Subject: small rover for our lander

Dear design office,

We are a university team building a small lunar lander. We need a four-wheeled micro rover that drops from the lander's side, drives away, and takes stereo pictures of the lander and of the ground in its path. We want four a year, for flight, spare and tests. Our own technicians assemble and service them with hand tools.

It may come to rest either way up, and must drive and take pictures both ways. It should reach 250 m/h, climb a 15° slope and get over a 50 mm step. It must do the same in our sand yard on Earth. We need three hours on stored energy at an average draw of 14 W, and a full recharge in 24 hours of sun. Its solar cells may reach 110 °C. Our lander camera needs a bright round mark, at least 30 mm across, among the cells.

Stowed, with whatever holds it to the lander, it must fit in 520 x 320 x 250 mm. What drives off may weigh 5 kg. The lander offers a bracket above the rover with eight M4 screws on a 100 mm circle, 28 V at 1 A until release, and firing pulses of 28 V, 3 A. Until it has parted, the rover must stay electrically dead, except for keeping its battery warm and charged.

Please allow for 700 N sideways at the bracket during launch, and 215 N on any one wheel at landing. On the ground a hand may press on a camera with 150 N, or lift the edge of the solar array with 60 N. The rest is vacuum and fine dust.

Parts and bought items should stay below €60,000 a rover, and there is no money for tooling.

Kind regards,
Lander payload team

# The design

**Driving with either face up**

The rover can land on either face, so neither face may be "the bottom". I put the body midway between the wheel tops and bottoms. With 200 mm wheels and a 70 mm body, each bare face clears the ground by 65 mm. Wheels of 150 mm would save mass, but with the solar face down, the open array's tip would clear the ground by only 8 mm. With 200 mm it clears by 33 mm.

A rocker suspension and steered wheels both lose. Steering adds four motors, and a rocker has to work upside down too. I fix the axles 270 mm apart and turn by driving the two sides at different speeds.

The sand yard on Earth sizes the drives. At 4.5 kg the rover weighs 44 N there. A 15° slope with rolling drag of 0.2 needs (11.4 + 8.8) N x 0.1 m / 4 = 0.51 N m a wheel. Turning on the spot with friction 0.7 needs 0.7 x 11 N x 135/184 x 0.1 m = 0.57 N m. Lifting a wheel's share of the weight over a 50 mm edge needs 11 N x 0.087 m = 0.96 N m. I set 0.7 N m rated and 1.5 N m peak, at 8 rpm. The controller limits the current at the peak.

One camera unit sits at each end. The front one rises over the solar face, the rear one over the other face. The upper one looks 12° down at the ground, and the lower one 12° up, which suits the lander. When the rover turns over, they swap roles. The lenses of a pair stand 64 mm apart.

**Four drives across 170 mm**

A motor in the hub would lie out in the dust and stick out of the wheel: motor and gearhead are 53 mm long and the wheel is 40 mm wide. So the drives lie inside the body, in line with the wheels, and no cable crosses a wheel joint. Each reaches 84 mm in from its wall's outer face. Two in line need 168 mm, and that sets the body's width at 170 mm. Over the wheels it comes to 290 mm.

The motor is a bought 22 mm brushless unit with a 539:1 planetary head, which turns at 8 x 539 = 4,300 rpm. Its shaft shouldn't carry the wheel. Two 6900 bearings, 19 mm apart, do that in a turned housing, and a bronze Oldham disc passes on torque alone. With 215 N at the middle of the tread, the outer bearing takes 215 x 51.5/19 = 583 N. At the tread's outer edge it takes 809 N, against a static rating of 1,270 N. The 10 mm stainless shaft then sees 215 x 52.5/98 = 115 MPa; its 303 steel yields at 190 MPa or more. A labyrinth with a felt ring behind it keeps dust out.

The wheels are 7075, turned and milled from solid, with a 1.2 mm tread and 24 grousers 6 mm high. Holes in disc and tread take out mass.

**One bolt that has to let go**

Four corner hold-downs would stiffen the launch joint, but they need four release actuators that fire together. The price aim decides for one central unit with an M6 bolt. Its pedestal carries the bracket's face 26.5 mm above the wheel tops, so that a flat bracket clears them.

The 700 N then acts 86.5 mm above the parting face and makes 61 N m. The pedestal's foot bears only on the seat's rim, 50 mm outside and 44 mm inside. A preload of 8 kN keeps that ring shut up to 8,000 x 11.1 = 89 N m. At least 5.5 kN must be left after tightening scatter and settling. The pedestal's stem, 24 x 18 mm, sees 52 MPa in bending and 40 MPa from the preload, where 7075-T6 yields at over 400 MPa.

The seat is titanium. The pedestal is 7075, hard anodised under a dry film, so that the two can't stick together in vacuum. A spring pushes them apart with 50 N. Two plunger switches under the foot feed two transistors in series, so the main rail stays off until both plungers are free. Heater and charger are fed ahead of them.

The bolt stays on the rover and stands 21 mm above the deck. Upside down it clears the ground by 44 mm.

**A hot array over a cool deck**

The deck is also the computer's heat sink, so I don't want cells at 110 °C bonded to it. The array is a separate 7075 panel, 222 x 154 mm, hinged at its front edge. Shut for launch, it lies 0.5 mm above the deck. After the drop a pin puller frees it and two springs lift it by 6.5°. Each gives 3.1 N x 98 mm = 0.3 N m. The two hold the panel up on Earth too, where its 0.25 kg or so, about 120 mm from the hinge, needs 0.3 N m. A window lets the pedestal through.

Forty cells make five strings of eight, 0.3 A together. Cells on both faces would double the dearest surface on the rover, so only one face gets them.

**Made in fours**

With four rovers a year and no tooling, deck, belly plate and walls are pocket-milled from 6061 plate. Flat pieces are cut by laser, and round ones turned. Most of the plates' pockets have corners of 6.5 mm radius, which suits a 12 mm cutter. White paint covers the plates.

The battery is a bought pack of six 18650 cells, 56 Wh. Computer, cameras, sun sensor, connectors and release unit are bought too. Two circuit boards are our own.

**Closing the box, and opening it again**

Two complete drives go into each side wall on the bench. The walls are then set on dowels and screwed to the deck. Computer, battery and boards hang under the deck, and the belly plate closes the box. The leads of the rear motors and rear cameras run forward through clips on the side walls. The array's four leads cross at its hinge and enter the deck through a slit grommet. Each camera unit plugs into its end wall from outside. The wheels follow, and the pedestal comes last. A key reaches its bolt from above, so it goes on and off a closed rover.

Facing the spacer between a drive's two bearings to length would need a lathe at assembly. So it comes ready turned in eight lengths, 12.8 to 13.5 mm in steps of 0.1, four of each. The turner marks each housing with its measured depth from the lip to the far side of the snap ring's groove, 26.15 mm by the drawing. The technician subtracts the measured bearings and ring, and picks the spacer that is 0.1 to 0.2 mm shorter than what is left. That can be 12.95 to 13.65 mm, as lip and groove may each lie 0.1 mm off, each bearing be 0.12 mm narrow and the ring 0.06 mm thin.

Two things need care. The blanket under the belly covers ten of that plate's twelve edge screws, so it has to be peeled off to reach the battery. And several plugs on each board are alike, the power board's three power plugs among them, so they must be checked before the pack is plugged in. On the power board a mix-up could short the pack or bypass both separation switches, so no plug there may fit another's header; the room for this is to be worked out.

**Against the request**

- Stowed size: met, 470 x 290 x 226.5 mm of 520 x 320 x 250 mm.
- Mass driving off: 4.5 kg by estimate, of 5 kg; not shown until it's weighed. The pedestal adds about 0.45 kg.
- Speed: met, π x 0.2 x 8 x 60 = 302 m/h, against 250.
- Slope of 15°: torque met; grip in sand to be tested.
- Step of 50 mm: torque and clearance met both ways up. Solar face down, the spring cups pass the edge by only about 5 mm. Grip to be tested.
- Driving either way up: met; the least clearance is the 33 mm under the array's tip.
- Stereo pictures either way up: layout met; the lenses' field of view is to be tested.
- Three hours: met at 14 W, 42 of 56 Wh. The 14 W average is to be tested.
- Recharge in 24 hours: the hot array gives 14.9 V x 0.3 A = 4.5 W, so about 16 hours at 80% efficiency if the sun stands square to the array, the computer and drives draw nothing meanwhile and the pack stays between 0 and 40 °C, outside which the charger stops; to be tested. A low sun takes longer. Missed with the solar face down, where it can't charge at all. Only cells on the other face too would cure that, at twice the price in cells, so I ask the team: must it recharge that way up?
- Cells at 110 °C: the PET film under them softens from about 75 °C. It is to be tested at that heat, and polyimide must replace it if it creeps or shrinks.
- Bright mark: met both ways up, 37 mm where 30 is the least. With the solar face down, the mark among the cells faces the ground, so a white disc of the same size lies on the belly blanket, on a black field 60 mm square.
- Bracket, supply and firing pulses: met. The flange has eight M4 holes on a 100 mm circle, charging at 8.14 V and 1 A draws under 0.4 A at 28 V, and the cartridges fire at 28 V, 3 A.
- Dead until parted: met in the circuit; to be tested in vibration.
- 700 N at the bracket: met at the parting face and the stem; the dished flange above the stem and the deck around the seat are to be tested.
- 215 N on a wheel: met at bearings and shaft for a load square to the axle. Missed for a sideways blow at the rim: 215 x 100/98 = 219 MPa is above the shaft's least yield, so it needs a stronger steel, such as hardened 17-4PH. That blow, the 2 mm wheel disc, the tread and the side wall are then to be tested.
- 150 N on a camera: pressed in the middle, the upper foot screw of each bracket takes about 130 N, and pressed at one end, the nearer one takes about 250 N; housing and end wall to be tested.
- 60 N on the array's edge: shut, the lock takes 60 x 231/194 = 71 N, and 6 N more from the springs, of its 110 N. Open, each stop screw takes about 1,040 N, because its lever is only 6.6 mm; to be tested.
- Vacuum and dust: felt, films and seals to be tested.
- Hand tools: met for assembly and service, with the glued blanket and wraps as the nuisance. Missed on the power board, where plugs can still be swapped.
- €60,000: not costed, which must be done before release. One release unit, cells on one face, bought drives and computer, and parts without tooling serve it.

The power board's plugs that can't be swapped and the stronger wheel shafts aren't in the model that follows yet; it can't be released for making before they are, nor before it has been costed and the team has answered on recharging.

design.py (build123d, millimetres) builds the pieces and their assembly, and ends with product, the parts list, where each made piece names the folder of its shop programs. Its other words: bodies: what moves as one, the first standing still; joins: how the copies of a body hold; joints: a tree, each at 0 in the pose drawn; after: joints that move first; holds_by: the pair that keeps a setting, or hand, or load; stops: copies that meet at the end of a range; couples: gears, screws, belts and cables; rolls: how it runs on the floor; springs: their two ends; cables: drawn only; order: each copy with the way it comes from, and how far; show: about six seconds of the product at work; comes_out: pulls right out; along: threaded on before the wire is fixed; yearly: how many are made in a year; spec: the ratings, loads, sizes and flows of such a product; drives: what moves each axis; unit: two parts of one bought reducer or screw; tolerances: datums, sizes and fits that matter, by piece. Part 1 of 3:

FILE: design.py
"""Four-wheeled lunar micro rover, solar face up, with its launch pedestal on. Its front is at -x."""
import math
import random
from collections import Counter

from build123d import *


# ---- Layout
WHEELBASE, AXLE_Z = 270, 100
BODY_L, BODY_W, BODY_H, WALL = 320, 170, 70, 5
TUBE_L, SIDE_H = BODY_L - 2 * WALL, BODY_H - 2 * WALL
DECK_Z, BELLY_Z = AXLE_Z + BODY_H / 2, AXLE_Z - BODY_H / 2
# side in x, side in y, angle at which the wheel stands
CORNERS = {"front left": (-1, -1, -11), "rear left": (1, -1, 15), "rear right": (1, 1, -11), "front right": (-1, 1, -19)}
LEAD_IN, EDGE_BREAK = 0.3, 0.3
PITCH = {2: 0.4, 2.5: 0.45, 3: 0.5, 4: 0.7, 5: 0.8, 6: 1}
CLEAR = {2: 2.4, 2.5: 2.9, 3: 3.4, 5: 5.5, 6: 6.4}
FINE_PITCH, PILOT_PLAY = 0.75, 0.04
WASHER_D, WASHER_T = 6, 0.5  # captive on the M2.5 screws
THREAD_DEPTH, CORE_DEPTH = 5.5, 6.5  # blind M2 and M2.5 holes
END_THREAD, END_CORE = 5.3, 6  # those in a side wall's ends stop short of the drive's bore

# ---- Wheel
WHEEL_R, TREAD_R, WHEEL_W, TREAD_T, DISC_T, WHEEL_CORNER = 100, 94, 40, 1.2, 2, 7
WHEEL_GAP = 20  # side wall to disc
GROUSERS, GROUSER_T, GROUSER_ROOT, GROUSER_END = 24, 1.4, 3.2, 4
TREAD_HOLE_D, TREAD_HOLE_ROWS, TREAD_HOLE_ANGLES = 5, (13, 23.5, 34), (4.5, 10.5)
DISC_HOLES = ((35, 64, 0), (20, 72.5, 30), (20, 33, 30))  # diameter, radius, first angle; six of each
HUB_D, HUB_PLATE_T, HUB_EYE_D, HUB_EYE_SINK_D, HUB_SCREW_R, HUB_SCREWS, PILOT_D = 32, 1.5, 5.5, 7, 11, 6, 10

# ---- Wheel drive, z outward from the side wall's face
HOUSING_FLANGE_D, HOUSING_FLANGE_T, HOUSING_D, HOUSING_NOSE_D = 37.6, 3, 25, 24.5
HOUSING_Z = (-17, 14.5)
DRIVE_SCREW_R, HOUSING_SCREW_ANGLES, MOUNT_SCREW_ANGLES = 15.5, (90, 180, 270), (45, 135, 225, 315)
BEARING_ID, BEARING_OD, BEARING_W, BEARING_Z = 10, 22, 6, (-14.5, 4.5)  # 6900
SHOULDER_D, LIP_D, LIP_T, SEAL_W, SEAL_SQUEEZE = 12.6, 20, 1, 2, 1.6
SEAL_Z = BEARING_Z[1] + BEARING_W + LIP_T
LABYRINTH_D, LABYRINTH_Z, SHAFT_FLANGE_T = 21.4, 13.8, 5
SPACER_L = BEARING_Z[1] - BEARING_Z[0] - BEARING_W
CLIP_T, CLIP_BORE, CLIP_PLAY, CLIP_GROOVE_D, CLIP_GROOVE_W = 1, 19.1, 0.05, 22.6, 1.1  # snap ring SB 22
NUT_D, NUT_T, NUT_AF = 14.5, 4, 13
COUPLING_D, COUPLING_L, COUPLING_SLOT_W, COUPLING_SLOT_L, COUPLING_Z, COUPLING_PLAY = 12, 8.5, 4, 3.5, -28.2, 0.3  # Oldham disc
TONGUE_D, TONGUE_AF, THREAD_END_Z = 9, COUPLING_SLOT_W - 0.06, -19
SHAFT_END_Z = COUPLING_Z + COUPLING_L - COUPLING_SLOT_L + COUPLING_PLAY
MOTOR_D, GEARHEAD_L, MOTOR_L, MOTOR_Z, GEAR_RATIO = 22, 38, 15, -31, 539
MOTOR_NOSE_D, MOTOR_PILOT_D, MOTOR_PILOT_L, MOTOR_SHAFT_D, MOTOR_SHAFT_L = 14, 12, 1.5, 6, 6
MOTOR_SCREW_R, MOTOR_SCREW_ANGLES = 8.5, (30, 150, 270)
MOUNT_D, MOUNT_AF, MOUNT_T, MOUNT_TUBE_D, MOUNT_BORE, MOUNT_BASE_T = 37, 29, 9, 24, 21.6, 2

# ---- Body
EDGE_SCREW_X, EDGE_SCREW_Y = (-150, -90, -30, 30, 90, 150), (BODY_W - WALL) / 2
END_SCREW_Y, END_SCREW_Z = (-78, -26, 26, 78), (BODY_H - WALL) / 2
PLATE_T, DECK_SKIN, SKIN, POCKET_R, RIB = 6, 2, 1.5, 6.5, 2
REGISTER_W, REGISTER_LEAD_IN, BELLY_L = BODY_W - 2 * WALL - 0.2, 0.5, TUBE_L - 0.14
DOWEL_D, DOWEL_L, DOWEL_IN, DOWEL_WAY, DOWEL_PLAY, DOWEL_SLOT_L, END_DOWEL_Y = 2, 6, 3, 3.5, 0.03, 3, 52  # they locate the walls on the deck
RIM = 9
DRIVE_PAD_T, DRIVE_PAD = 10, 40
BOSS_D, BOSS_T, BOSS_THREAD, BOSS_CORE = 7, 11, 6.5, 7.5
# x from, x to, y from, y to; mirrored across the middle
DECK_POCKETS = ((-146, -119, -23.5, 23.5), (-108, -90, -17, 17), (51, 77, -23.5, 23.5), (91, 108, -23.5, 23.5), (110, 146, 9, 23.5),
                (-146, -118, 25.5, 62), (-116, -74, 30, 44), (-72, -42, 25.5, 62), (-40, -1, 28, 62), (1, 37, 28, 62), (51, 77, 25.5, 62), (91, 146, 25.5, 62),
                (-146, -118, 64, 76), (-72, -42, 64, 76), (-40, 39, 64, 76), (41, 87, 64, 76), (89, 146, 64, 76))
END_POCKETS = ((-72, -29, -27, 1), (29, 72, -27, 1), (-53, -8, 3, 27), (8, 53, 3, 27))
PORT_D, PORT_NOSE, PORT_NUT_T, PORT_PLUG_D, PORT_PLUG_L = 10, 2, 2, 9, 7  # the cameras' sealed socket in each end wall
SERVICE_W, SERVICE_H, SERVICE_OUT, SERVICE_Y = 42, 10, 10, -15
SERVICE_BODY, SERVICE_CUT, SERVICE_SCREW_X = (27.94, 6.86, 0.8), (28.4, 7.6, 1.3), 32.13 / 2  # Micro-D to MIL-DTL-83513, 37 ways: length, width, corner
VENT, VENT_D, VENT_SEAT_D, VENT_SINK, SCREEN_D, SCREEN_T = (20, -4.5), 8, 12.5, 0.5, 12, 0.5  # the body's air leaves under each harness wrap during ascent
TIE_SIZE, TIE_WAY, TIE_UP = 7, 4.6, 25  # cable clips on the side walls' rims

# ---- Camera units: the front one rises over the solar face, the rear one over the gold face
CAMERA_W, CAMERA_H, CAMERA_DEPTH, CAMERA_TILT, CAMERA_UP, CAMERA_OUT = 114, 24, 24, 12, 33, 30.5
CAMERA_FRONT_T, CAMERA_END_T, CAMERA_LID_T, NOTCH_W, NOTCH_L, CAMERA_LEAD_D, CAMERA_LEAD_X = 5, 6, 1.5, 6, 5, 1.3, 0.9
LENS_X, LENS_D, LENS_SCREW_X = 32, 12, 11  # M12 lenses
LID_SCREW_Y, BRACKET_SCREW_Y, BRACKET_SCREW_Z, BRACKET_T, BRACKET_FOOT_Y = 9, 4, -20.5, 6, (11, 18)
BRACKET_X = (CAMERA_W + BRACKET_T) / 2
FOIL_T, CAMERA_WRAP_DEPTH = 0.5, 16.5
HOOD_FLAT, HOOD_R, HOOD_ANGLE, HOOD_TAIL = 9.5, 14, 85, 5
BUNDLE_W, BUNDLE_H, BUNDLE_OUT, BUNDLE_Y, BUNDLE_NOTCH_D, BUNDLE_NOTCH_Z = 110, 20, 22, 1, 10, 3
TAPE_W, TAPE_L, TAPE_X, TAPE_T, CORNER_TAPE, CORNER_TAPE_ANGLE = 14, 19, 36, 0.3, (-61, -23), 40
BLANKET_X, BLANKET_BORDER, BLANKET_PUFF, STACK_T, STACK_L, STACK_W = (-161, 147), 16, 7, 4, 288, 156
MARK_FIELD = 60  # dark square round the belly's bright mark

# ---- Deck fittings
SENSOR_X, SENSOR_W, SENSOR_H, SENSOR_FOOT_W, SENSOR_FOOT_T, SENSOR_SCREW = -99, 34, 16, 49, 2, (13.5, 21)
APERTURE_D, APERTURE_SINK_D, SENSOR_ROOF_T = 5, 10, 3
CUBE, CUBE_REBATE, CUBE_SINK = 6, 7, 2
ANTENNA_X, ANTENNA_Y, ANTENNA_D, ANTENNA_SINK, ANTENNA_STUD_L = -101, 65, 25, 2, 8
THERMISTOR_X, THERMISTOR_HOLE_D = -130, 7.5  # its plug passes the hole
FEED, FEED_D, FEED_WAYS = (-74, 18), 12, (-2.1, -0.7, 0.7, 2.1)  # the wing's leads enter the deck here; a four-way plug passes the hole

# ---- Wing; wing frame: origin on the hinge axis, x along the panel
HINGE_X, HINGE_Y, HINGE_UP, WING_ANGLE = -68, 55, 5, 6.5
PANEL_L, PANEL_W, PANEL_T, PANEL_START, PANEL_TOP = 222, 154, 4, 9, -0.5
PANEL_SKIN, PANEL_RIM, PANEL_ROOT, PANEL_PIN = 1, 8, 24, (219, 26.5)
WINDOW_X, WINDOW_L, WINDOW_W, WINDOW_R = 59, 66, 56, 26
FILM_T, FILM_EDGE, FILM_END = 0.3, 1.5, 216
CELL_L, CELL_W, CELL_T, CELL_PITCH, CELL_CROP, STRING_CELLS = 20, 19, 0.3, 21, 2.5, 8
STRING_X, STRING_Y, PAIR_X = 45, (45.5, 65), (13, 105, 126, 192)
DIODE_X, DIODE_Y, DIODE = 21, (43, 64), (15, 10, 1)
BUS_X, BUS_Y, BUS_L, BUS_W = (10.5, 31.5, 205.5), 54.5, 40, 2.5
PAIR_BUS_Y, PAIR_BUS_L = 22.5, 18
TAB_W, TAB_T = 3, 0.1  # cells and diodes lap onto the bus strips
HARNESS_X, HARNESS_Y, WIRE_D, WIRE_PITCH = 211, -31.3, 1, 1.1  # three wires abreast, along the rear edge and the near row
DAB_L, DAB_W, DAB_H, DAB_X, DAB_Y, HARNESS_TAPE_X, HARNESS_TAPE_W = 5, 6.8, 2.2, (33, 72, 118, 161, 200), (2, -50), 60, 12
FITTING_X, FITTING_W, FITTING_FOOT_T, FITTING_D, FITTING_H, FITTING_BORE, FITTING_SINK = 160, 40, 1.2, 37, 5, 31, 2.5
PIN_D, PIN_L, KNUCKLE_R, KNUCKLE_W, EAR_W, EAR_PLAY = 3, 12, 3, 5, 3, 0.2
PIN_NECK_D, PIN_NECK_L, PIN_HEAD_D, PIN_HEAD_L = 5, 2.4, 9.5, 6.6
LUG_W, LUG_T, LUG_BACK_T, LUG_TOP, LUG_NOSE, STOP_X, STOP_L = 16, 3, 4, 6.5, -9, -5.5, 8
BASE_L, BASE_W, BASE_T, BASE_SCREW, BASE_SLOT_X = 18, 17, 4.5, (-13, 5), -4.2
KEY_X, KEY_W, KEY_L, KEY_H, KEY_PLAY = -8, 3, 13, 1.5, 0.1  # the tongue that sets each hinge base square on the deck
CUP_X, CUP_D, CUP_BORE, CUP_H, CUP_ROOF_T, CUP_LUG_L, CUP_LUG_T, CUP_SCREW_X = 98, 12, 10, 18, 1.2, 25, 2, 10
CUP_Y = (PANEL_W + CUP_D) / 2
KICK_D, KICK_WIRE, KICK_COILS, KICK_FREE = 8.4, 0.6, 9, 39
# launch lock: a pin puller under the deck holds a stud that hangs from the wing
LOCK_X, LOCK_COLLAR_D, LOCK_BORE, LOCK_CASE, LOCK_EAR_T, LOCK_SCREW_X = 126, 11, 8, (14, 34, 10.5), 4, 10.5
LOCK_PIN_D, LOCK_PIN_L, LOCK_TRAVEL, STUD_L, STUD_Z = 2.5, 12, 2.5, 16, 123.2

# ---- Pedestal and release, on the body's middle
FLANGE_TOP_Z, FLANGE_D, FLANGE_T, FLANGE_PCD, FLANGE_HOLES, FLANGE_SINK_D, FLANGE_EDGE = 226.5, 112, 4.5, 100, 8, 5.2, 0.4
DISH_D, DISH_WALL, DISH_DEPTH, DISH_FALL, NECK_BORE, SCALLOP_D, SLOT_W, SLOT_END = 79, 2, 17.5, 1, 34, 11, 20, 43.5
NECK_Z, NECK_D, NECK_FLOOR_T, SKIRT_L, UMBILICAL, UMBILICAL_D = 172, 48, 3, 1.5, (14.5, 0), 3
CARTRIDGE_Z, CARTRIDGE_D, CARTRIDGE_END, CAP_D, CAP_HOLE_D, CAP_HOLE_R = 190.5, 13, 61, 13, 1.8, 5
# The foot bears on the seat's rim, outside the cone; 8 kN of preload keep that ring shut up to 89 N m
SEAT_D, SEAT_T, CONE_D, CONE_H, SEAT_SPIGOT_D, SEAT_SPIGOT_L, SEAT_SCREW_R, SEAT_SCREW_L = 50, 5, (44, 40), 4, 12, 5.5, 16, 14
FOOT_Z = DECK_Z + SEAT_T
FOOT_T, FOOT_RECESS, STEM_D, STEM_BORE, HEAD_D, HEAD_T, FOOT_PIN_R = 18, 6, 24, 18, 42, 6, 15
CEILING_Z = FOOT_Z + FOOT_RECESS
GUIDE_D, GUIDE_TIP_D, GUIDE_TAPER, GUIDE_L, GUIDE_HOLE_D, GUIDE_SINK_D = 4, 1.5, 4, 19, 4.3, 6  # it enters 5 before the connector
BARREL_H, BREAKAWAY_IN = 8.5, 3  # switches and socket, above the deck
PUSH_D, PUSH_WIRE, PUSH_COILS, PUSH_FITTED, PUSH_FREE, PUSH_BORE = 21.6, 1.6, 3, 10.5, 31.5, 22.4  # round the release nut's nose
RELEASE_D, RELEASE_NOSE_Z, RELEASE_TOP_Z, RELEASE_BORE, RELEASE_KEY_WAY = 22, FOOT_Z + CONE_H + 1, 199, 9.5, 5
BOLT_D, BOLT_Z, BOLT_HEAD_D, BOLT_HEAD_T = 6, (131, 156), 8.5, 5  # it stays on the rover, and points at the ground when the gold face is up
LATCH_D, LATCH_W, LATCH_T, LATCH_GAP, LATCH_TRAVEL = 12.4, 7.4, 3, 3, 2.2
LATCH_Z = BOLT_Z[1] - BOLT_HEAD_T - LATCH_T
LANDER_SOCKET_Z = 188
WRAP_Z, COLUMN_FOLDS, DISH_FOLDS = (145, 182), 8, 9

# ---- Electrics, hung under the deck
COMPUTER_X, COMPUTER, COMPUTER_HOLES, BOARD_T, STANDOFF_L = -70, (85, 56), (29, 24.5), 1.6, 14
HEAT_BOSS_W, HEAT_BOSS_T, CHIP_T, THERMAL_PAD_T = 20, 7.3, 2.5, 1.5
BOSS_Z = DECK_Z - BOSS_T
DRIVE_BOARD, DRIVE_BOARD_Z, BOARD_CORNER = (88, 92), BOSS_Z - BOARD_T - STANDOFF_L, 3
BATTERY_X, BATTERY_L, BATTERY_CELL_D, BATTERY_CELLS, CRADLE_SCREW = 64, 72, 18.5, 6, (24, 63)
BATTERY_W = BATTERY_CELLS * BATTERY_CELL_D
HEATER_W, HEATER_T, PAD_X, PAD_W, PAD_T, PAD_SQUEEZED = 26, 0.5, 20, 12, 2, 1.35
PACK_TOP_Z = DECK_Z - PLATE_T - PAD_SQUEEZED
BATTERY_Z = PACK_TOP_Z - BATTERY_CELL_D / 2
CRADLE_FLOOR_Z = BATTERY_Z - BATTERY_CELL_D / 2 - PAD_SQUEEZED
CRADLE_WALL, CRADLE_POST_H, CRADLE_PLAY = 1.6, 6, 0.3
POWER_BOARD, POWER_BOARD_Z, POWER_HOLES = (72, 96), CRADLE_FLOOR_Z - CRADLE_WALL - CRADLE_POST_H, (31, 43)
# reference: ways, x, y, angle on the board. JST PH at 2 mm pitch; "VH": two ways at 3.96
DRIVE_PLUGS = {"J1": (8, -29, 40.5, 0), "J2": (8, 29, 40.5, 0), "J3": (8, 29, -40.5, 180), "J4": (8, -29, -40.5, 180), "J5": ("VH", 0, 38, 0),
               "J6": (6, 39, 0, 90), "J7": (5, -39, 9, 270), "J8": (4, -39, -4, 270), "J9": (2, -39, -14, 270)}
POWER_PLUGS = {"J1": ("VH", 17, 40, 0), "J2": ("VH", 2, 40, 0), "J3": ("VH", -21, 40, 0), "BT1": (4, 9, -43, 180), "J5": (2, -31, -14, 270),
               "J6": (4, -31, 18, 270), "J7": (6, 31, 6, 90), "J8": (6, -31, 1, 270), "J9": (2, 20, -43, 180), "J10": (2, 31, 24, 90)}
PLUG_H = {"PH": 8, "VH": 14}

UP = (Align.CENTER, Align.CENTER, Align.MIN)
DOWN = (Align.CENTER, Align.CENTER, Align.MAX)


# ---- Helpers
def polar(r, angles):
    return [(r * math.cos(math.radians(a)), r * math.sin(math.radians(a))) for a in angles]


def four(x, y, about=0):
    return [(about + i * x, j * y) for i in (-1, 1) for j in (-1, 1)]


def outline(points, plane=Plane.XZ):
    """A closed sketch through (u, v) or (u, v, corner radius)."""
    with BuildSketch(plane) as sketch:
        with BuildLine():
            Polyline(*[p[:2] for p in points], close=True)
        make_face()
        for u, v, radius in (p for p in points if len(p) == 3):
            fillet(sketch.vertices().sort_by_distance((u, v, 0))[0], radius)
    return sketch.sketch


def ring(outer, inner, z0, z1):
    return outline([(inner / 2, z0), (outer / 2, z0), (outer / 2, z1), (inner / 2, z1)])


def pockets(spans, z, radius=POCKET_R):
    with BuildSketch(Plane.XY.offset(z)) as sketch:
        for x0, x1, y0, y1 in spans:
            with Locations(((x0 + x1) / 2, (y0 + y1) / 2)):
                RectangleRounded(x1 - x0, y1 - y0, min(radius, (y1 - y0) / 2 - 0.5))
    return sketch.sketch


def bays(start, end, count):
    """Equal bays between ribs."""
    step = (end - start + RIB) / count
    return [(start + k * step, start + (k + 1) * step - RIB) for k in range(count)]


def holes(points, d, depth, plane=Plane.XY):
    """Holes that go into the plane, against its normal."""
    with Locations(plane), Locations(*points):
        Cylinder(d / 2, depth, align=DOWN, mode=Mode.SUBTRACT)


def tapped(points, d, plane, thread=THREAD_DEPTH, core=CORE_DEPTH):
    holes(points, d, thread, plane)
    holes(points, d - PITCH[d], core, plane)


def level(z, up=1):
    """A level face that looks up or down; its x and y are the piece's (y mirrored when it looks down)."""
    return Plane((0, 0, z), x_dir=(1, 0, 0), z_dir=(0, 0, up))


def facing(origin, normal):
    """An upright face; its y is the piece's z."""
    return Plane(origin, x_dir=Vector(0, 0, 1).cross(Vector(normal)), z_dir=normal)


def hex_socket(af, z, depth):
    with BuildSketch(Plane.XY.offset(z)) as socket:
        RegularPolygon(af / 2, 6, major_radius=False)
    extrude(socket.sketch, amount=-depth, mode=Mode.SUBTRACT)


def facets(rows, capped=False):
    """Triangles over rows of points. Capped: each row is a loop, and the last one is closed over."""
    points, n = [Vector(p) for row in rows for p in row], len(rows[0])
    triangles = []
    for i in range(len(rows) - 1):
        for j in range(n if capped else n - 1):
            a, b, c, d = i * n + j, i * n + (j + 1) % n, (i + 1) * n + (j + 1) % n, (i + 1) * n + j
            triangles += [(a, b, c), (a, c, d)] if (i + j) % 2 else [(a, b, d), (b, c, d)]
    if capped:
        last = len(points) - n
        points.append(sum(points[last:], Vector()) / n)
        triangles += [(last + j, last + (j + 1) % n, last + n) for j in range(n)]
    return points, triangles


def between(inner, outer, triangles):
    """The solid between two sheets of the same triangles."""
    edges = [(t[k], t[k - 2]) for t in triangles for k in range(3)]
    uses = Counter(frozenset(e) for e in edges)
    corners = [[outer[k] for k in t] for t in triangles] + [[inner[k] for k in t[::-1]] for t in triangles]
    for a, b in (e for e in edges if uses[frozenset(e)] == 1):
        corners += [[inner[a], inner[b], outer[b]], [inner[a], outer[b], outer[a]]]
    return Solid(Shell([Face(Wire.make_polygon(c)) for c in corners])).fix()


def foil(points, triangles, ends=()):
    """Crumpled film on these facets. Its edges stay on z = 0, and on the ends given in y."""
    normals = [Vector() for _ in points]
    for a, b, c in triangles:
        normal = (points[b] - points[a]).cross(points[c] - points[a]).normalized()
        for k in (a, b, c):
            normals[k] += normal
    standing = sum(abs(p.Z) < 1e-6 for p in points) < len(points) / 2 and any(n.normalized().Z < 0.5 for n in normals)
    outer = []
    for p, n in zip(points, normals):
        n = Vector(n.X, 0 if p.Y in ends else n.Y, 0 if standing and abs(p.Z) < 1e-6 else n.Z)
        outer.append(p + n.normalized() * FOIL_T)
    return between(points, outer, triangles)


def loop(w, h, z, along, across, jitter=lambda: 0):
    """Points round a rectangle, each pushed out by the jitter."""
    steps = lambda n: [2 * k / n - 1 for k in range(n)]
    unit = [(t, -1) for t in steps(along)] + [(1, t) for t in steps(across)] + [(-t, 1) for t in steps(along)] + [(-1, -t) for t in steps(across)]
    return [(u * w / 2 + int(u) * jitter(), v * h / 2 + int(v) * jitter(), z) for u, v in unit]


# ---- Wheel and drive
def make_wheel():
    inner = TREAD_R - TREAD_T
    step = 360 / GROUSERS
    with BuildPart() as wheel:
        revolve(outline([(PILOT_D / 2, 0), (TREAD_R, 0, WHEEL_CORNER - 0.01), (TREAD_R, WHEEL_CORNER), (WHEEL_R, WHEEL_CORNER, GROUSER_END), (WHEEL_R, WHEEL_W, GROUSER_END),
                         (inner, WHEEL_W), (inner, DISC_T, WHEEL_CORNER - TREAD_T), (PILOT_D / 2, DISC_T)]), Axis.Z)
        extrude(grouser_star(), amount=WHEEL_W, mode=Mode.INTERSECT)
        for d, r, first in DISC_HOLES:
            holes(polar(r, range(first, 360, 60)), d, DISC_T, level(DISC_T))
        holes(HUB_HOLES, CLEAR[3], DISC_T, level(DISC_T))
        with Locations(*[Rot(0, 0, k * step + a) * Pos(TREAD_R, 0, z) * Rot(0, 90, 0) for k in range(GROUSERS) for a in TREAD_HOLE_ANGLES for z in TREAD_HOLE_ROWS]):
            Cylinder(TREAD_HOLE_D / 2, 4 * TREAD_T, mode=Mode.SUBTRACT)
    return wheel.part


def grouser_star():
    with BuildSketch() as star:
        Circle(TREAD_R)
        with PolarLocations(WHEEL_R - 2, GROUSERS):
            Rectangle(12, GROUSER_T)
        fillet([v for v in star.vertices() if abs(math.hypot(v.X, v.Y) - TREAD_R) < 0.01], GROUSER_ROOT)
    return star.sketch


HUB_HOLES = polar(HUB_SCREW_R, range(0, 360, 360 // HUB_SCREWS))
HOUSING_HOLES, MOUNT_HOLES = polar(DRIVE_SCREW_R, HOUSING_SCREW_ANGLES), polar(DRIVE_SCREW_R, MOUNT_SCREW_ANGLES)
MOTOR_HOLES = polar(MOTOR_SCREW_R, MOTOR_SCREW_ANGLES)
NUT_Z = BEARING_Z[0] - NUT_T
CLIP_Z = BEARING_Z[0] - CLIP_PLAY - CLIP_T


def make_hub_plate():
    with BuildPart() as plate:
        Cylinder(HUB_D / 2, HUB_PLATE_T, align=UP)
        with Locations((0, 0, HUB_PLATE_T)):
            CounterSinkHole(HUB_EYE_D / 2, HUB_EYE_SINK_D / 2, counter_sink_angle=90)
        holes(HUB_HOLES, CLEAR[3], HUB_PLATE_T, level(HUB_PLATE_T))
    return plate.part


def shaft_profile():
    c, flange, pilot_end = LEAD_IN, WHEEL_GAP - SHAFT_FLANGE_T, WHEEL_GAP + DISC_T - 0.2
    tongue, journal, pilot, shoulder = TONGUE_D / 2, BEARING_ID / 2, (PILOT_D - PILOT_PLAY) / 2, BEARING_Z[1] + BEARING_W
    return [(tongue - c, SHAFT_END_Z), (tongue, SHAFT_END_Z + c), (tongue, THREAD_END_Z), (journal, THREAD_END_Z + journal - tongue), (journal, shoulder),
            (SHOULDER_D / 2, shoulder), (SHOULDER_D / 2, LABYRINTH_Z), (LABYRINTH_D / 2, LABYRINTH_Z), (LABYRINTH_D / 2, flange), (HUB_D / 2, flange),
            (HUB_D / 2, WHEEL_GAP), (pilot, WHEEL_GAP), (pilot, pilot_end - c), (pilot - c, pilot_end)]


def two_flats(af, z0, z1, angle=0):
    """Cuts a shaft down to a tongue, which lies along x."""
    with Locations(Rot(0, 0, angle)), Locations(*[(0, j * (af + COUPLING_D) / 2, z0) for j in (-1, 1)]):
        Box(COUPLING_D, COUPLING_D, z1 - z0, align=UP, mode=Mode.SUBTRACT)


def make_wheel_shaft():
    profile = shaft_profile()
    with BuildPart() as shaft:
        revolve(outline([(0, SHAFT_END_Z), *profile, (0, profile[-1][1])]), Axis.Z)
        two_flats(TONGUE_AF, SHAFT_END_Z, THREAD_END_Z)
        holes([(0, 0)], 5, 10, level(profile[-1][1]))  # lightening bore
        holes(HUB_HOLES, 3, SHAFT_FLANGE_T, level(WHEEL_GAP))
    return shaft.part


def make_coupling_disc():  # takes torque alone from the gearhead's two flats to the shaft's tongue, and floats between them
    with BuildPart() as disc:
        Cylinder(COUPLING_D / 2, COUPLING_L, align=UP)
        chamfer(disc.edges().filter_by(GeomType.CIRCLE), LEAD_IN)
        Box(COUPLING_SLOT_W, COUPLING_D, COUPLING_SLOT_L, align=UP, mode=Mode.SUBTRACT)
        with Locations((0, 0, COUPLING_L)):
            Box(COUPLING_D, COUPLING_SLOT_W, COUPLING_SLOT_L, align=DOWN, mode=Mode.SUBTRACT)
    return disc.part


def housing_profiles():
    """Outside and bore, each from the inner end outward."""
    c, (z0, z1), r, seat, lip = LEAD_IN, HOUSING_Z, HOUSING_NOSE_D / 2, BEARING_OD / 2, SEAL_Z - LIP_T
    spigot, groove = (HOUSING_D - PILOT_PLAY) / 2, CLIP_Z + CLIP_T - CLIP_GROOVE_W
    outside = [(spigot - c, z0), (spigot, z0 + c), (spigot, -HOUSING_FLANGE_T), (HOUSING_FLANGE_D / 2, -HOUSING_FLANGE_T), (HOUSING_FLANGE_D / 2, 0), (r, 0), (r, z1 - c), (r - c, z1)]
    bore = [(seat + c, z0), (seat, z0 + c), (seat, groove), (CLIP_GROOVE_D / 2, groove), (CLIP_GROOVE_D / 2, groove + CLIP_GROOVE_W), (seat, groove + CLIP_GROOVE_W),
            (seat, lip), (LIP_D / 2, lip), (LIP_D / 2, SEAL_Z), (seat, SEAL_Z), (seat, z1 - c), (seat + c, z1)]
    return outside, bore


def make_bearing_housing():
    outside, bore = housing_profiles()
    with BuildPart() as housing:
        revolve(outline(outside + bore[::-1]), Axis.Z)
        holes(HOUSING_HOLES, CLEAR[2.5], HOUSING_FLANGE_T)
    return housing.part


def make_dust_seal():  # felt, squeezed between the housing and the shaft's shoulder
    with BuildPart() as seal:
        revolve(ring(BEARING_OD + SEAL_SQUEEZE, SHOULDER_D - SEAL_SQUEEZE, 0, SEAL_W), Axis.Z)
    return seal.part


def make_bearing_spacer():  # turned in lengths from 12.8 to 13.5; the one picked leaves the inner bearing its play against the snap ring
    with BuildPart() as spacer:
        revolve(ring(SHOULDER_D, BEARING_ID + 0.1, 0, SPACER_L), Axis.Z)
    return spacer.part


def make_lock_nut():  # set with thread lock
    with BuildPart() as nut:
        revolve(outline([(BEARING_ID / 2, 0), (NUT_D / 2, 0), (NUT_D / 2, NUT_T - 1), (SHOULDER_D / 2, NUT_T - 1), (SHOULDER_D / 2, NUT_T), (BEARING_ID / 2, NUT_T)]), Axis.Z)
        with BuildSketch():
            RegularPolygon(NUT_AF / 2, 6, major_radius=False)
        extrude(amount=NUT_T, mode=Mode.INTERSECT)
    return nut.part


def mount_profiles():
    """Outside and bore, each from the gearhead's face outward. The mount is centred on the bearing housing's tail."""
    c, seat, floor, tail, pilot = LEAD_IN, -DRIVE_PAD_T, MOTOR_Z + MOUNT_BASE_T, HOUSING_Z[0] - LEAD_IN, HOUSING_D / 2
    outside = [(MOUNT_TUBE_D / 2, MOTOR_Z), (MOUNT_TUBE_D / 2, seat - MOUNT_T), (MOUNT_D / 2, seat - MOUNT_T), (MOUNT_D / 2, seat)]
    bore = [(MOTOR_PILOT_D / 2, MOTOR_Z), (MOTOR_PILOT_D / 2, floor), (MOUNT_BORE / 2, floor), (MOUNT_BORE / 2, tail), (pilot, tail), (pilot, seat - c), (pilot + c, seat)]
    return outside, bore


def make_motor_mount():
    outside, bore = mount_profiles()
    with BuildPart() as mount:
        revolve(outline(outside + bore[::-1]), Axis.Z)
        Box(MOUNT_AF, MOUNT_AF, -MOTOR_Z, align=DOWN, mode=Mode.INTERSECT)
        holes(MOUNT_HOLES, CLEAR[2.5], MOUNT_T, level(-DRIVE_PAD_T))
        holes(MOTOR_HOLES, 2.2, MOUNT_BASE_T, level(MOTOR_Z + MOUNT_BASE_T))
    return mount.part


# ---- Body; each plate's outer face is z = 0
EDGE_HOLES = [(x, j * EDGE_SCREW_Y) for x in EDGE_SCREW_X for j in (-1, 1)]
CORNER_SCREW_Y = END_SCREW_Y[::3]  # no screw lies behind a camera
END_HOLES = [(y, -END_SCREW_Z) for y in END_SCREW_Y] + [(y, z) for y in CORNER_SCREW_Y for z in (0, END_SCREW_Z)]
SENSOR_HOLES = four(*SENSOR_SCREW)
BASE_HOLES = [(BASE_SCREW[0], j * BASE_SCREW[1]) for j in (-1, 1)]
SEAT_HOLES = polar(SEAT_SCREW_R, range(45, 360, 90))
SWITCH_HOLES, SOCKET_HOLE, GUIDE_HOLE = polar(FOOT_PIN_R, (90, 270)), (FOOT_PIN_R, 0), (-FOOT_PIN_R, 0)
LOCK_HOLES = [(LOCK_X + i * LOCK_SCREW_X, 0) for i in (-1, 1)]
DECK_TAPS = [(SENSOR_X + x, y) for x, y in SENSOR_HOLES] + [(HINGE_X + x, j * HINGE_Y + y) for x, y in BASE_HOLES for j in (-1, 1)] + LOCK_HOLES
SIDE_DOWELS, END_DOWELS = [(0, j * EDGE_SCREW_Y) for j in (-1, 1)], [(j * END_DOWEL_Y, -WALL / 2) for j in (-1, 1)]
# an end wall stands either way up; on each edge, a hole for one dowel and a slot for the other
END_DOWEL_HOLES, END_DOWEL_SLOTS = ([(i * END_DOWEL_Y, j * END_SCREW_Z) for j in (-1, 1)] for i in (1, -1))
COMPUTER_BOSSES, CRADLE_BOSSES = four(*COMPUTER_HOLES, COMPUTER_X), four(*CRADLE_SCREW, BATTERY_X)
ANTENNAS = [(ANTENNA_X, j * ANTENNA_Y) for j in (-1, 1)]
BRACKET_HOLES = [(i * BRACKET_X, y) for i in (-1, 1) for y in BRACKET_FOOT_Y]
SERVICE_HOLES = [(i * SERVICE_SCREW_X, SERVICE_Y) for i in (-1, 1)]


def end_holes(i, camera_end):
    """In the end of the deck or the belly plate that looks along i."""
    return [(y, -WALL / 2) for y in (CORNER_SCREW_Y if i == camera_end else END_SCREW_Y)]


def cover_plate(length, camera_end):
    """What deck and belly plate share: the plate, its register between the side walls, and the screw holes."""
    with BuildPart(mode=Mode.PRIVATE) as register:
        Box(length, REGISTER_W, PLATE_T, align=DOWN)
        chamfer(register.edges().group_by(Axis.Z)[0], REGISTER_LEAD_IN)
    add(register.part)
    Box(length, BODY_W, WALL, align=DOWN)
    holes(EDGE_HOLES, CLEAR[2.5], WALL)
    for i in (-1, 1):
        tapped(end_holes(i, camera_end), 2.5, facing((i * length / 2, 0, 0), (i, 0, 0)))


def key_plan(places, play=0):
    """The hinge bases' tongues, or their slots."""
    with BuildSketch() as plan, Locations(*places):
        SlotOverall(KEY_L - play, KEY_W - play, rotation=90)
    return plan.sketch


def make_deck():
    with BuildPart() as deck:
        cover_plate(TUBE_L, camera_end=-1)
        spans = set(DECK_POCKETS) | {(x0, x1, -y1, -y0) for x0, x1, y0, y1 in DECK_POCKETS}
        extrude(pockets(sorted(spans), -DECK_SKIN), amount=DECK_SKIN - PLATE_T, mode=Mode.SUBTRACT)
        with Locations(level(-PLATE_T)):
            with Locations(*COMPUTER_BOSSES, *CRADLE_BOSSES):
                Cylinder(BOSS_D / 2, BOSS_T - PLATE_T, align=DOWN)
            with Locations((COMPUTER_X, 0)):
                Box(HEAT_BOSS_W, HEAT_BOSS_W, HEAT_BOSS_T - PLATE_T, align=DOWN)
        tapped(COMPUTER_BOSSES + CRADLE_BOSSES, 2.5, level(-BOSS_T, -1), BOSS_THREAD, BOSS_CORE)
        holes(DECK_TAPS, 2.5, PLATE_T)
        extrude(key_plan([(HINGE_X + KEY_X, j * HINGE_Y) for j in (-1, 1)]), amount=-KEY_H - LEAD_IN, mode=Mode.SUBTRACT)
        holes(ANTENNAS, ANTENNA_D + 0.4, ANTENNA_SINK)
        holes(ANTENNAS, CLEAR[6], PLATE_T)
        holes(SWITCH_HOLES + [SOCKET_HOLE], CLEAR[6], PLATE_T)
        holes([FEED, (SENSOR_X, 0)], FEED_D, PLATE_T)
        holes([(THERMISTOR_X, 0)], THERMISTOR_HOLE_D, PLATE_T)
        holes([(LOCK_X, 0)], LOCK_COLLAR_D, PLATE_T)
        holes([(0, 0)], SEAT_SPIGOT_D, PLATE_T)
        holes(SEAT_HOLES, CLEAR[5], PLATE_T)
        holes(SIDE_DOWELS, DOWEL_D - 0.02, DOWEL_IN, level(-WALL, -1))
        for i in (-1, 1):
            holes(END_DOWELS, DOWEL_D - 0.02, DOWEL_IN, facing((i * TUBE_L / 2, 0, 0), (i, 0, 0)))
    return deck.part


def make_belly_plate():
    with BuildPart() as plate:
        cover_plate(BELLY_L, camera_end=1)
        spans = [(*x, *y) for x in bays(RIM - TUBE_L / 2, TUBE_L / 2 - RIM, 7) for y in bays(RIM - BODY_W / 2 - 1, BODY_W / 2 - RIM + 1, 4)]
        extrude(pockets(spans, -SKIN), amount=SKIN - PLATE_T, mode=Mode.SUBTRACT)
    return plate.part


def make_side_wall():
    axles = [(i * WHEELBASE / 2, 0) for i in (-1, 1)]
    reach = (WHEELBASE - DRIVE_PAD) / 2 - RIB
    with BuildPart() as wall:
        Box(TUBE_L, SIDE_H, WALL, align=DOWN)
        with Locations(*axles):
            Box(DRIVE_PAD, DRIVE_PAD, DRIVE_PAD_T, align=DOWN)
        extrude(pockets([(*x, 8 - SIDE_H / 2, SIDE_H / 2 - 8) for x in bays(-reach, reach, 6)], -SKIN), amount=SKIN - WALL, mode=Mode.SUBTRACT)
        holes(axles, HOUSING_FLANGE_D + 0.6, HOUSING_FLANGE_T)
        holes(axles, HOUSING_D, DRIVE_PAD_T)
        holes([(i * (WHEELBASE / 2 + x), y) for i in (-1, 1) for x, y in HOUSING_HOLES + MOUNT_HOLES], 2.5, DRIVE_PAD_T)
        for i in (-1, 1):
            tapped([(x, -WALL / 2) for x in EDGE_SCREW_X], 2.5, facing((0, i * SIDE_H / 2, 0), (0, i, 0)))
            holes([(0, -WALL / 2)], DOWEL_D + DOWEL_PLAY, DOWEL_WAY, facing((0, i * SIDE_H / 2, 0), (0, i, 0)))
            tapped([(0, END_SCREW_Y[-1] - BODY_W / 2)], 2.5, facing((i * TUBE_L / 2, 0, 0), (i, 0, 0)), END_THREAD, END_CORE)
    return wall.part


def make_end_wall():
    with BuildPart() as wall:
        Box(BODY_W, BODY_H, WALL, align=DOWN)
        extrude(pockets(END_POCKETS, -SKIN), amount=SKIN - WALL, mode=Mode.SUBTRACT)
        holes(END_HOLES, CLEAR[2.5], WALL)
        holes(BRACKET_HOLES, 2.5, WALL)
        holes(SERVICE_HOLES, 2, WALL)
        holes([(0, BUNDLE_Y)], PORT_D, WALL)
        holes([VENT], VENT_D, WALL)
        holes([VENT], VENT_SEAT_D, VENT_SINK, level(VENT_SINK - WALL))
        with BuildSketch(), Locations((0, SERVICE_Y)):
            RectangleRounded(*SERVICE_CUT)
        extrude(amount=-WALL, mode=Mode.SUBTRACT)
        holes(END_DOWEL_HOLES, DOWEL_D + DOWEL_PLAY, DOWEL_WAY, level(-WALL, -1))
        with BuildSketch(Plane.XY.offset(-WALL)), Locations(*END_DOWEL_SLOTS):
            SlotOverall(DOWEL_SLOT_L, DOWEL_D + DOWEL_PLAY)
        extrude(amount=DOWEL_WAY, mode=Mode.SUBTRACT)
    return wall.part


# ---- Camera unit; z along the view, the front face at z = 0
CAMERA = Pos(0, CAMERA_UP, CAMERA_OUT) * Rot(CAMERA_TILT, 0, 0)  # on the end wall
LENSES = [(i * LENS_X, 0) for i in (-1, 1)]
LENS_HOLES = [(x + i * LENS_SCREW_X, 0) for x, _ in LENSES for i in (-1, 1)]
LID_HOLES = four((CAMERA_W - CAMERA_END_T) / 2, LID_SCREW_Y)


def make_camera_housing():
    with BuildPart() as housing:
        Box(CAMERA_W, CAMERA_H, CAMERA_DEPTH, align=DOWN)
        with BuildSketch(Plane.XY.offset(-CAMERA_FRONT_T)):
            RectangleRounded(CAMERA_W - 2 * CAMERA_END_T, CAMERA_H - 2 * RIB, 3.5)
        extrude(amount=CAMERA_FRONT_T - CAMERA_DEPTH, mode=Mode.SUBTRACT)
        holes(LENSES, LENS_D + 0.1, CAMERA_FRONT_T)
        holes(LENS_HOLES, 2, CAMERA_FRONT_T)
        tapped(LID_HOLES, 2, level(-CAMERA_DEPTH, -1))
        with Locations((0, -CAMERA_H / 2, -CAMERA_DEPTH)):  # the leads are laid into this notch, and the lid shuts it
            Box(NOTCH_W, 2 * RIB, NOTCH_L, align=UP, mode=Mode.SUBTRACT)
        for i in (-1, 1):
            holes([(j * BRACKET_SCREW_Y, BRACKET_SCREW_Z) for j in (-1, 1)], 2.5, CAMERA_END_T, facing((i * CAMERA_W / 2, 0, 0), (i, 0, 0)))
    return housing.part


def make_camera_lid():
    with BuildPart() as lid:
        Box(CAMERA_W, CAMERA_H, CAMERA_LID_T, align=UP)
        holes(LID_HOLES, CLEAR[2], CAMERA_LID_T, level(CAMERA_LID_T))
    return lid.part


def on_bracket(y, z):
    """A point of the camera's end face in the bracket's plane: out from the end wall, and up."""
    p = (CAMERA * Pos(0, y, z)).position
    return p.Z, p.Y


BRACKET_EYES = [on_bracket(j * BRACKET_SCREW_Y, BRACKET_SCREW_Z) for j in (-1, 1)]


def make_camera_bracket():
    """x out from the end wall, y up, z across."""
    low, nose = BRACKET_FOOT_Y[0] - 4, BRACKET_SCREW_Z + 3.2
    with BuildPart() as bracket:
        extrude(outline([(0, low), (WALL, low), (WALL, BRACKET_FOOT_Y[1] + 6, 3.5), (*on_bracket(-8, nose), 2), (*on_bracket(8, nose), 2), (*on_bracket(8, -CAMERA_DEPTH - 1), 2), (0, BODY_H / 2)], Plane.XY), amount=BRACKET_T / 2, both=True)
        holes(BRACKET_EYES, CLEAR[2.5], BRACKET_T, level(BRACKET_T / 2))
        holes([(y, 0) for y in BRACKET_FOOT_Y], CLEAR[2.5], WALL, facing((WALL, 0, 0), (1, 0, 0)))
    return bracket.part


# ---- Blankets and tapes
def camera_wrap_facets():
    rough = random.Random(1).uniform
    return facets([loop(CAMERA_W + 5, CAMERA_H + 5, 0, 8, 2, lambda: rough(0, 0.8)), loop(CAMERA_W + 2.4, CAMERA_H + 2.4, CAMERA_WRAP_DEPTH / 2, 8, 2, lambda: rough(0, 0.8)),
                   loop(CAMERA_W + 1.2, CAMERA_H + 1.2, CAMERA_WRAP_DEPTH, 8, 2)], capped=True)


def make_camera_wrap():
    with BuildPart() as wrap:
        add(foil(*camera_wrap_facets()))
        holes(LENSES, LENS_D + 1, 4 * FOIL_T, level(CAMERA_WRAP_DEPTH + 2 * FOIL_T))
    return wrap.part


def harness_wrap_facets():
    rough = random.Random(2).uniform
    rows = [loop(BUNDLE_W - 3 * k * k, BUNDLE_H - 1.3 * k * k - 1.5 * k, BUNDLE_OUT * math.sin(k * math.pi / 6), 7, 2, lambda: -rough(0, 1.2) * (0 < k < 3)) for k in range(4)]
    rows[2] = [(x, y, z + rough(-1.5, 1.5)) for x, y, z in rows[2]]
    return facets(rows, capped=True)


def make_harness_wrap():
    with BuildPart() as wrap:
        add(foil(*harness_wrap_facets()))
        holes([(0, BUNDLE_NOTCH_Z)], BUNDLE_NOTCH_D, WALL, facing((0, BUNDLE_H / 2 + 1, 0), (0, 1, 0)))  # for the camera leads
    return wrap.part


def belly_blanket_facets():
    rough = random.Random(3).uniform
    length, along, across = BLANKET_X[1] - BLANKET_X[0], 8, 4
    spots = lambda size, n: [-size / 2, *[(k / n - 0.5) * (size - 2 * BLANKET_BORDER) for k in range(n + 1)], size / 2]
    puffed = lambda i, j: 1 < i < along + 1 and 1 < j < across + 1
    loose = lambda i: abs(i - along // 2 - 1) > 1  # it lies flat under the bright mark
    return facets([[(x + rough(-11, 11) * loose(i), y + rough(-9, 9) * loose(i), rough(1, BLANKET_PUFF) * loose(i)) if puffed(i, j) else (x, y, 0) for i, x in enumerate(spots(length, along))]
                   for j, y in enumerate(spots(BODY_W, across))])


def make_belly_blanket():
    points, triangles = belly_blanket_facets()
    with BuildPart() as blanket:
        add(between(points, [p + Vector(0, 0, FOIL_T) for p in points], triangles))
    return blanket.part


def make_mark_field():
    with BuildPart() as field:
        Box(MARK_FIELD, MARK_FIELD, TAPE_T, align=UP)
    return field.part


def make_belly_mark():  # as large as the one among the cells
    with BuildPart() as mark:
        Cylinder(FITTING_D / 2, TAPE_T, align=UP)
    return mark.part


def make_insulation():
    with BuildPart() as stack:
        with BuildSketch():
            RectangleRounded(STACK_L, STACK_W, 5)
        extrude(amount=STACK_T)
    return stack.part


def half_wrap(rows, cut, steps, seed):
    """Half a sleeve, from rows of (height, half width, depth, crumple), open along the plane at cut. x across, y up, z away from the axis."""
    rough = random.Random(seed).uniform
    grid = []
    for height, width, depth, crumple in rows:
        first = math.asin(cut / depth)
        turns = [math.pi - first - (math.pi - 2 * first) * k / steps for k in range(steps + 1)]
        swell = [rough(0, crumple) if 1 < k < steps - 1 else 0 for k in range(steps + 1)]
        grid.append([((width + s) * math.cos(t), height, max((depth + s) * math.sin(t) - cut, 0)) for t, s in zip(turns, swell)])
    return facets(grid)


def column_wrap_facets():
    (low, high), foot = WRAP_Z, SEAT_D / 2 + 0.5
    return half_wrap([(low, foot, foot, 0), *[(high - 11 * k, 25.5, 27, 3 * (k > 0)) for k in (3, 2, 1, 0)]], 0.2, COLUMN_FOLDS, 4)


def dish_wrap_facets():
    low, top = WRAP_Z[1], FLANGE_TOP_Z - FLANGE_T
    return half_wrap([(low, 25.5, 27, 0), (low + 7, 28, 29, 2), (top - 21, 45, 45, 3), (top - 11, 45.5, 45.5, 3), (top, 45, 45, 2)], SLOT_W / 2 + 0.5, DISH_FOLDS, 5)


def make_column_wrap():
    with BuildPart() as wrap:
        add(foil(*column_wrap_facets(), ends=WRAP_Z))
    return wrap.part


def make_dish_wrap():
    with BuildPart() as wrap:
        add(foil(*dish_wrap_facets(), ends=(WRAP_Z[1], FLANGE_TOP_Z - FLANGE_T)))
    return wrap.part

def make_tape_hood():
    """Lies on the camera housing's top and curls down over the leads to the body. x back from its front edge, z up."""
    with BuildPart() as hood:
        with BuildSketch(Plane.XZ):
            with BuildLine():
                for r in (HOOD_R, HOOD_R + FOIL_T):
                    flat = Line((0, r - HOOD_R), (HOOD_FLAT, r - HOOD_R))
                    arc = JernArc(flat @ 1, (1, 0), r, -HOOD_ANGLE)
                    tail = Line(arc @ 1, arc @ 1 + (arc % 1) * HOOD_TAIL)
                Line((0, 0), (0, FOIL_T))
                PolarLine(tail @ 1, FOIL_T, -90 - HOOD_ANGLE)
            make_face()
        extrude(amount=CAMERA_W / 2 - 1, both=True)
    return hood.part


def make_tape_strip():
    with BuildPart() as strip:
        Box(TAPE_W, TAPE_L, TAPE_T, align=UP)
    return strip.part


# ---- Sun sensor
def make_sensor_housing():
    with BuildPart() as housing:
        Box(SENSOR_W, SENSOR_FOOT_W, SENSOR_FOOT_T, align=UP)
        Box(SENSOR_W, SENSOR_W, SENSOR_H, align=UP)
        with BuildSketch():
            RectangleRounded(SENSOR_W - 2 * RIB, SENSOR_W - 2 * RIB, 3.5)
        extrude(amount=SENSOR_H - SENSOR_ROOF_T, mode=Mode.SUBTRACT)
        with Locations((0, 0, SENSOR_H)):
            CounterSinkHole(APERTURE_D / 2, APERTURE_SINK_D / 2, counter_sink_angle=90)
        holes(SENSOR_HOLES, CLEAR[2.5], SENSOR_FOOT_T, level(SENSOR_FOOT_T))
        with BuildSketch(Plane.XY.offset(SENSOR_H)), Locations((SENSOR_W / 2, -SENSOR_W / 2)):  # seat of the mirror cube
            RectangleRounded(2 * CUBE_REBATE, 2 * CUBE_REBATE, 2.1)
        extrude(amount=-CUBE_SINK, mode=Mode.SUBTRACT)
    return housing.part


# ---- Wing; the panel's origin is the middle of its front top edge
CUP_HOLES = [CUP_X - PANEL_START + i * CUP_SCREW_X for i in (-1, 1)]
STOP_HOLES = [(STOP_X - PANEL_START, j * HINGE_Y) for j in (-1, 1)]
STUD_HOLE = (LOCK_X - HINGE_X - PANEL_START, 0)
WING_SCREW_Z = PANEL_TOP - PANEL_T / 2


def wing_window():
    with BuildSketch() as window:
        with Locations((WINDOW_X, 0)):
            RectangleRounded(WINDOW_L, WINDOW_W, WINDOW_R)
    return window.sketch


def lug_plan(nose, width, root, radius):
    """Both hinge lugs from above, as far as their nose, blended into the face at root."""
    with BuildSketch() as plan:
        with Locations((root, -HINGE_Y), (root, HINGE_Y)):
            Rectangle(root - nose, width, align=(Align.MAX, Align.CENTER))
            Rectangle(1, width + 2 * radius + 1, align=(Align.MIN, Align.CENTER))
        fillet([v for v in plan.vertices() if abs(v.X - root) < 0.01 and abs(abs(v.Y) - HINGE_Y) < width / 2 + 0.01], radius)
    return plan.sketch


def make_wing_panel():
    """Its two hinge lugs are cut from the same plate."""
    pin_x, pin_z, top = -PANEL_START, -PANEL_TOP, LUG_TOP - PANEL_TOP
    near, far = WINDOW_W / 2 + 3, PANEL_W / 2 - PANEL_RIM
    spans = [(*x, *y) for x in bays(PANEL_ROOT, PANEL_L - PANEL_RIM, 7) for y in ((near, far), (-far, -near))]
    spans += [(*x, *y) for x in bays(WINDOW_X + WINDOW_L / 2 + 4, PANEL_L - PANEL_RIM, 4) for y in bays(RIB - near, near - RIB, 2)]
    with BuildPart() as panel:
        Box(PANEL_L, PANEL_W, PANEL_T, align=(Align.MIN, Align.CENTER, Align.MAX))
        extrude(pockets(spans, -PANEL_SKIN), amount=PANEL_SKIN - PANEL_T, mode=Mode.SUBTRACT)
        extrude(wing_window(), amount=-PANEL_T, mode=Mode.SUBTRACT)
        holes([(PANEL_PIN[0], j * PANEL_PIN[1]) for j in (-1, 1)], 2.2, PANEL_T)
        with Locations((0, -HINGE_Y, top), (0, HINGE_Y, top)):
            Box(PANEL_START - LUG_NOSE, LUG_W, LUG_T, align=(Align.MAX, Align.CENTER, Align.MAX))
            Box(LUG_BACK_T, LUG_W, top, align=(Align.MAX, Align.CENTER, Align.MAX))
        extrude(lug_plan(-LUG_BACK_T, LUG_W, 0, 3.2), amount=-PANEL_T)
        extrude(Pos(0, 0, top) * lug_plan(pin_x - KNUCKLE_R, KNUCKLE_W, -LUG_BACK_T, 1.6), amount=-LUG_TOP - KNUCKLE_R)
        holes(STOP_HOLES, 3, LUG_T, level(top))
        holes([STUD_HOLE], 3, PANEL_T)
        for j in (-1, 1):
            holes([(-j * pin_x, pin_z)], PIN_D - 0.02, KNUCKLE_W, facing((0, j * (HINGE_Y + KNUCKLE_W / 2), 0), (0, j, 0)))
            tapped([(-j * x, -PANEL_T / 2) for x in CUP_HOLES], 2, facing((0, j * PANEL_W / 2, 0), (0, j, 0)))
    return panel.part


def make_wing_film():
    with BuildPart() as film:
        with Locations((FILM_EDGE, 0)):
            Box(FILM_END - FILM_EDGE, PANEL_W - 2 * FILM_EDGE, FILM_T, align=(Align.MIN, Align.CENTER, Align.MIN))
        extrude(wing_window(), amount=FILM_T, mode=Mode.SUBTRACT)
    return film.part


def make_bus_strip():
    with BuildPart() as strip:
        Box(BUS_W, BUS_L, CELL_T, align=UP)
    return strip.part


def make_short_bus_strip():
    with BuildPart() as strip:
        Box(PAIR_BUS_L, BUS_W, CELL_T, align=UP)
    return strip.part


def make_wing_fitting():
    with BuildPart() as fitting:
        Box(FITTING_W, FITTING_W, FITTING_FOOT_T, align=UP)
        Cylinder(FITTING_D / 2, FITTING_H, align=UP)
        holes([(0, 0)], FITTING_BORE, FITTING_SINK, level(FITTING_H))
        chamfer(fitting.edges().group_by(Axis.Z)[-1], 0.8)
    return fitting.part


def make_hinge_base():
    """Stands on the deck, its origin under the pin."""
    gap, top = KNUCKLE_W + 2 * EAR_PLAY, HINGE_UP + KNUCKLE_R
    with BuildPart() as base:
        extrude(outline([(-BASE_L, 0), (KNUCKLE_R, 0), (KNUCKLE_R, top, KNUCKLE_R - 0.2), (-KNUCKLE_R / 2, top, KNUCKLE_R), (-2 * KNUCKLE_R, BASE_T, 1.6), (-BASE_L, BASE_T)]), amount=gap / 2 + EAR_W, both=True)
        with Locations((-BASE_L, 0)):
            Box(BASE_L - 2 * KNUCKLE_R, BASE_W, BASE_T, align=(Align.MIN, Align.CENTER, Align.MIN))
        with BuildSketch(), Locations((BASE_L / 2 + BASE_SLOT_X, 0)):
            RectangleRounded(BASE_L, gap, 1.6)
        extrude(amount=top, mode=Mode.SUBTRACT)
        with Locations((0, 0, BASE_T)):
            Box(BASE_L, gap, top, align=UP, mode=Mode.SUBTRACT)
        holes([(0, HINGE_UP)], PIN_D + 0.1, BASE_W, facing((0, BASE_W / 2, 0), (0, 1, 0)))
        holes(BASE_HOLES, CLEAR[2.5], BASE_T, level(BASE_T))
        extrude(key_plan([(KEY_X, 0)], KEY_PLAY), amount=-KEY_H)
    return base.part


def hinge_pin_profile():
    c, r, neck, head, top = LEAD_IN, PIN_D / 2, PIN_NECK_D / 2, PIN_HEAD_D / 2, PIN_L + PIN_NECK_L + PIN_HEAD_L
    return [(r - c, 0), (r, c), (r, PIN_L), (neck, PIN_L), (neck, top - PIN_HEAD_L), (head, top - PIN_HEAD_L), (head, top - c), (head - c, top)]


def make_hinge_pin():
    """Its tip is z = 0."""
    profile = hinge_pin_profile()
    with BuildPart() as pin:
        revolve(outline([(0, 0), *profile, (0, profile[-1][1])]), Axis.Z)
    return pin.part


def make_spring_cup():
    """Its mouth is z = 0; its lug lies on the panel's edge, toward -y."""
    r = CUP_D / 2
    with BuildPart() as cup:
        with BuildSketch() as foot:
            Circle(r)
            with Locations((0, -r)):
                Rectangle(CUP_LUG_L, CUP_LUG_T, align=(Align.CENTER, Align.MIN))
            fillet([v for v in foot.vertices() if abs(v.Y + r - CUP_LUG_T) < 0.01 and abs(v.X) < r], 1.1)
        extrude(amount=HINGE_UP + PANEL_TOP)
        Cylinder(r - 0.05, CUP_H, align=UP)
        holes([(0, 0)], CUP_BORE, CUP_H - CUP_ROOF_T, level(0, -1))
        holes([(i * CUP_SCREW_X, HINGE_UP + WING_SCREW_Z) for i in (-1, 1)], 2.2, CUP_LUG_T, facing((0, -r, 0), (0, -1, 0)))
    return cup.part


WING = Pos(HINGE_X, 0, DECK_Z + HINGE_UP) * Rot(0, -WING_ANGLE, 0)
PANEL = WING * Pos(PANEL_START, 0, PANEL_TOP)
KICK_FOOT = Vector(HINGE_X + CUP_X, 0, DECK_Z + 0.3)
KICK_HEAD = (WING * Pos(CUP_X, 0, CUP_H - CUP_ROOF_T - HINGE_UP - 0.17)).position
KICK_FITTED = (KICK_HEAD - KICK_FOOT).length
# the stop screw's tip meets the hinge base as the wing stands
STOP_TIP = (BASE_T - HINGE_UP - (STOP_X - 1.14) * math.sin(math.radians(WING_ANGLE))) / math.cos(math.radians(WING_ANGLE))


def coil(d, wire, length):
    with BuildPart() as spring:
        revolve(ring(d, d - 2 * wire, 0, length), Axis.Z)
    return spring.part


def make_kick_spring():
    return coil(KICK_D, KICK_WIRE, KICK_FITTED)


def make_push_off_spring():
    return coil(PUSH_D, PUSH_WIRE, PUSH_FITTED)


# ---- Pedestal
NUT_HOLES = polar(NECK_BORE / 2, (45, 135, 225, 315))
FLANGE_BOLTS = polar(FLANGE_PCD / 2, range(0, 360, 360 // FLANGE_HOLES))
FLANGE_H = FLANGE_TOP_Z - NECK_Z


def flange_profiles():
    """Outside and inside, each from the neck's foot upward."""
    h, dish, neck, floor, way = FLANGE_H, DISH_D / 2, NECK_BORE / 2, FLANGE_H - DISH_DEPTH, STEM_BORE / 2 + 0.2
    c, rim, under = FLANGE_EDGE, FLANGE_D / 2, FLANGE_H - FLANGE_T
    outside = [(NECK_D / 2, -SKIRT_L), (NECK_D / 2, floor - DISH_FALL - 2.5, 2), (dish + DISH_WALL, floor - 2.5, 3), (dish + DISH_WALL, under, 1),
               (rim - c, under), (rim, under + c), (rim, h - c), (rim - c, h)]
    inside = [(HEAD_D / 2, -SKIRT_L), (HEAD_D / 2, 0), (way, 0), (way, NECK_FLOOR_T), (neck, NECK_FLOOR_T), (neck, floor - DISH_FALL), (dish, floor, 2.5), (dish, h - 0.6), (dish + 0.6, h)]
    return outside, inside
